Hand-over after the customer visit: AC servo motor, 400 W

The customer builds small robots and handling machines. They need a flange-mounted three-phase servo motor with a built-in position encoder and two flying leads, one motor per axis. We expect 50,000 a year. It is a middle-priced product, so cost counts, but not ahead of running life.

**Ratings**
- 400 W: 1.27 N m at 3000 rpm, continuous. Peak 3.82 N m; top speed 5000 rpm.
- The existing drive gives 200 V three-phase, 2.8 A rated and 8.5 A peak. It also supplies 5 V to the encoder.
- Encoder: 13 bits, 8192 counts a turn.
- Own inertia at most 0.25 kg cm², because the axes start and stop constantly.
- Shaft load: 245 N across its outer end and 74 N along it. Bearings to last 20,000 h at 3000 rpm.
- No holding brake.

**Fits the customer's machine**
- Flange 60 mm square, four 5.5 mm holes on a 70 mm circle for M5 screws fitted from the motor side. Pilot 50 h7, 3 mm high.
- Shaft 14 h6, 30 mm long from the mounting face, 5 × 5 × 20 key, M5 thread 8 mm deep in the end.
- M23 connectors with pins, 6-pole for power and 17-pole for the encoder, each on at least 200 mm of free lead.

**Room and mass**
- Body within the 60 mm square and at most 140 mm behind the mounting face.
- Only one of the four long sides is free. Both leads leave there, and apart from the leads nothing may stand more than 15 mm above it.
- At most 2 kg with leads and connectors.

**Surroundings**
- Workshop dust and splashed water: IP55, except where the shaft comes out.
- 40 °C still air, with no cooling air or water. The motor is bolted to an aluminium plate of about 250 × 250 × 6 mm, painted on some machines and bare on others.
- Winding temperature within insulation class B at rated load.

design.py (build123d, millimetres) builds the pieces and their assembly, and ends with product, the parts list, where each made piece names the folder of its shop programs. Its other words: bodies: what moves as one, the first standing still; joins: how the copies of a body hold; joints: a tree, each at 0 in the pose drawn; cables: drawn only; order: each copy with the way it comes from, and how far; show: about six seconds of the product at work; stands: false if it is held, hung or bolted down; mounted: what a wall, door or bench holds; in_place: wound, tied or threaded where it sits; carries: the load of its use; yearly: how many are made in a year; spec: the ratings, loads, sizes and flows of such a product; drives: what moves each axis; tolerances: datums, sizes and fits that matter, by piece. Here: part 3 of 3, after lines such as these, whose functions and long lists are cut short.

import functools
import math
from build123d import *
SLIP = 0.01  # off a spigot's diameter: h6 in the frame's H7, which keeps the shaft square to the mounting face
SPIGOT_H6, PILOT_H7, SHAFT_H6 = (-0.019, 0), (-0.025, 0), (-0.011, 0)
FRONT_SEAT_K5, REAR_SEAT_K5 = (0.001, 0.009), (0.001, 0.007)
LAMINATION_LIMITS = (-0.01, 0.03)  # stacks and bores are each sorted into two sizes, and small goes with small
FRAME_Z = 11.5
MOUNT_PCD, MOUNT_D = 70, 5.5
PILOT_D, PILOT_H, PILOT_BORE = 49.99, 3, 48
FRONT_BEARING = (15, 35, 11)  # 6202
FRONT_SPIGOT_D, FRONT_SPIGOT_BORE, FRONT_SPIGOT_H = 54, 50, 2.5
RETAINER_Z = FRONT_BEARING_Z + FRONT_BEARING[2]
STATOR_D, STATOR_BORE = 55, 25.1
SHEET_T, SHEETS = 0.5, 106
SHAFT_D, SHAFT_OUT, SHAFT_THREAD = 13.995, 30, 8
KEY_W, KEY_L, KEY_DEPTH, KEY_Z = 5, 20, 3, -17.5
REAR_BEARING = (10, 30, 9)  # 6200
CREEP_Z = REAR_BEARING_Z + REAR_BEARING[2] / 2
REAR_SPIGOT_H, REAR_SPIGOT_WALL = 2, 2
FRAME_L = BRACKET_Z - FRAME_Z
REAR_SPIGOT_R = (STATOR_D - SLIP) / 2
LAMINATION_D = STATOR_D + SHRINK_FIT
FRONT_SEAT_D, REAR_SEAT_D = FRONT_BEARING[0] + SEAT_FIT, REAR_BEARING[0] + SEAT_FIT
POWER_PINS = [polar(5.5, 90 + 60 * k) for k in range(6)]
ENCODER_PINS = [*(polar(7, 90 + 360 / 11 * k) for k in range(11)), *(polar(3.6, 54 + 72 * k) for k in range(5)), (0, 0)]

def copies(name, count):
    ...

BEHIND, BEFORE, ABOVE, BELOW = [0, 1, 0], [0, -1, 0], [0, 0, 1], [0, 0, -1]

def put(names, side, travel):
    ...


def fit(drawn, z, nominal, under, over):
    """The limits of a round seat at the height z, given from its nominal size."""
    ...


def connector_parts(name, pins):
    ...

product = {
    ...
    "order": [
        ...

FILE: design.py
        put("Hub screw-1", BEHIND, 20),  # direct current holds the rotor and a test plug feeds the encoder, while the hub is turned into phase
        put("Lead plug-1", BELOW, 6),
        put("@cover", BEHIND, 35),
        put(copies("Cover screw", 4), BEHIND, 40),
        put("Nameplate-1", ABOVE, 10),
        put("Key-1", ABOVE, 10),
        put(connector_parts("Power", POWER_PINS), ABOVE, 40),
        put(connector_parts("Encoder", ENCODER_PINS), ABOVE, 40),
    ],
    "show": [
        {"move": {"shaft": 90}, "seconds": 0.8},
        {"move": {"shaft": -90}, "seconds": 1},
        {"move": {"shaft": 1080}, "seconds": 2.4, "steady": True},
        {"move": {"shaft": 0}, "seconds": 1.8},
    ],
    "tolerances": {
        "Front flange": {"features": [fit(FRONT_SPIGOT_D - SLIP, FRAME_Z + FRONT_SPIGOT_H / 2, FRONT_SPIGOT_D, *SPIGOT_H6), fit(PILOT_D, -PILOT_H / 2, round(PILOT_D), *PILOT_H7)]},
        "Rear bracket": {"features": [fit(2 * REAR_SPIGOT_R, -REAR_SPIGOT_H / 2, STATOR_D, *SPIGOT_H6)]},
        "Frame": {"features": [{"at": [FRONT_SPIGOT_D / 2, 0, FRONT_SPIGOT_H], "size": "H7"}, {"at": [STATOR_D / 2, 0, FRAME_L / 2], "size": "H7"}]},
        "Lamination": {"features": [fit(LAMINATION_D, SHEET_T / 2, LAMINATION_D, *LAMINATION_LIMITS)]},
        "Shaft": {"features": [fit(SHAFT_D, KEY_Z, round(SHAFT_D), *SHAFT_H6), fit(FRONT_SEAT_D, RETAINER_Z - FRONT_BEARING[2] / 2, FRONT_BEARING[0], *FRONT_SEAT_K5),
                               fit(REAR_SEAT_D, CREEP_Z, REAR_BEARING[0], *REAR_SEAT_K5)]},
    },
    "stands": False,
    "mounted": ["Front flange-1"],
    "carries": [{"on": ["Shaft-1"], "newtons": 245}, {"on": ["Shaft-1"], "newtons": 74, "way": BEHIND}],
    "spec": {
        "grams": 1700, "volts": 200, "watts": 400, "ip": 55,  # but for the shaft's opening: this version has no oil seal, and only the front bearing's seals close it
        "mates": [["Front flange-1", f"PCD {MOUNT_PCD}"], ["Shaft-1", "M5"]],
        "loads": [{"joint": "shaft", "newton_metres": 3.82}],
    },
}
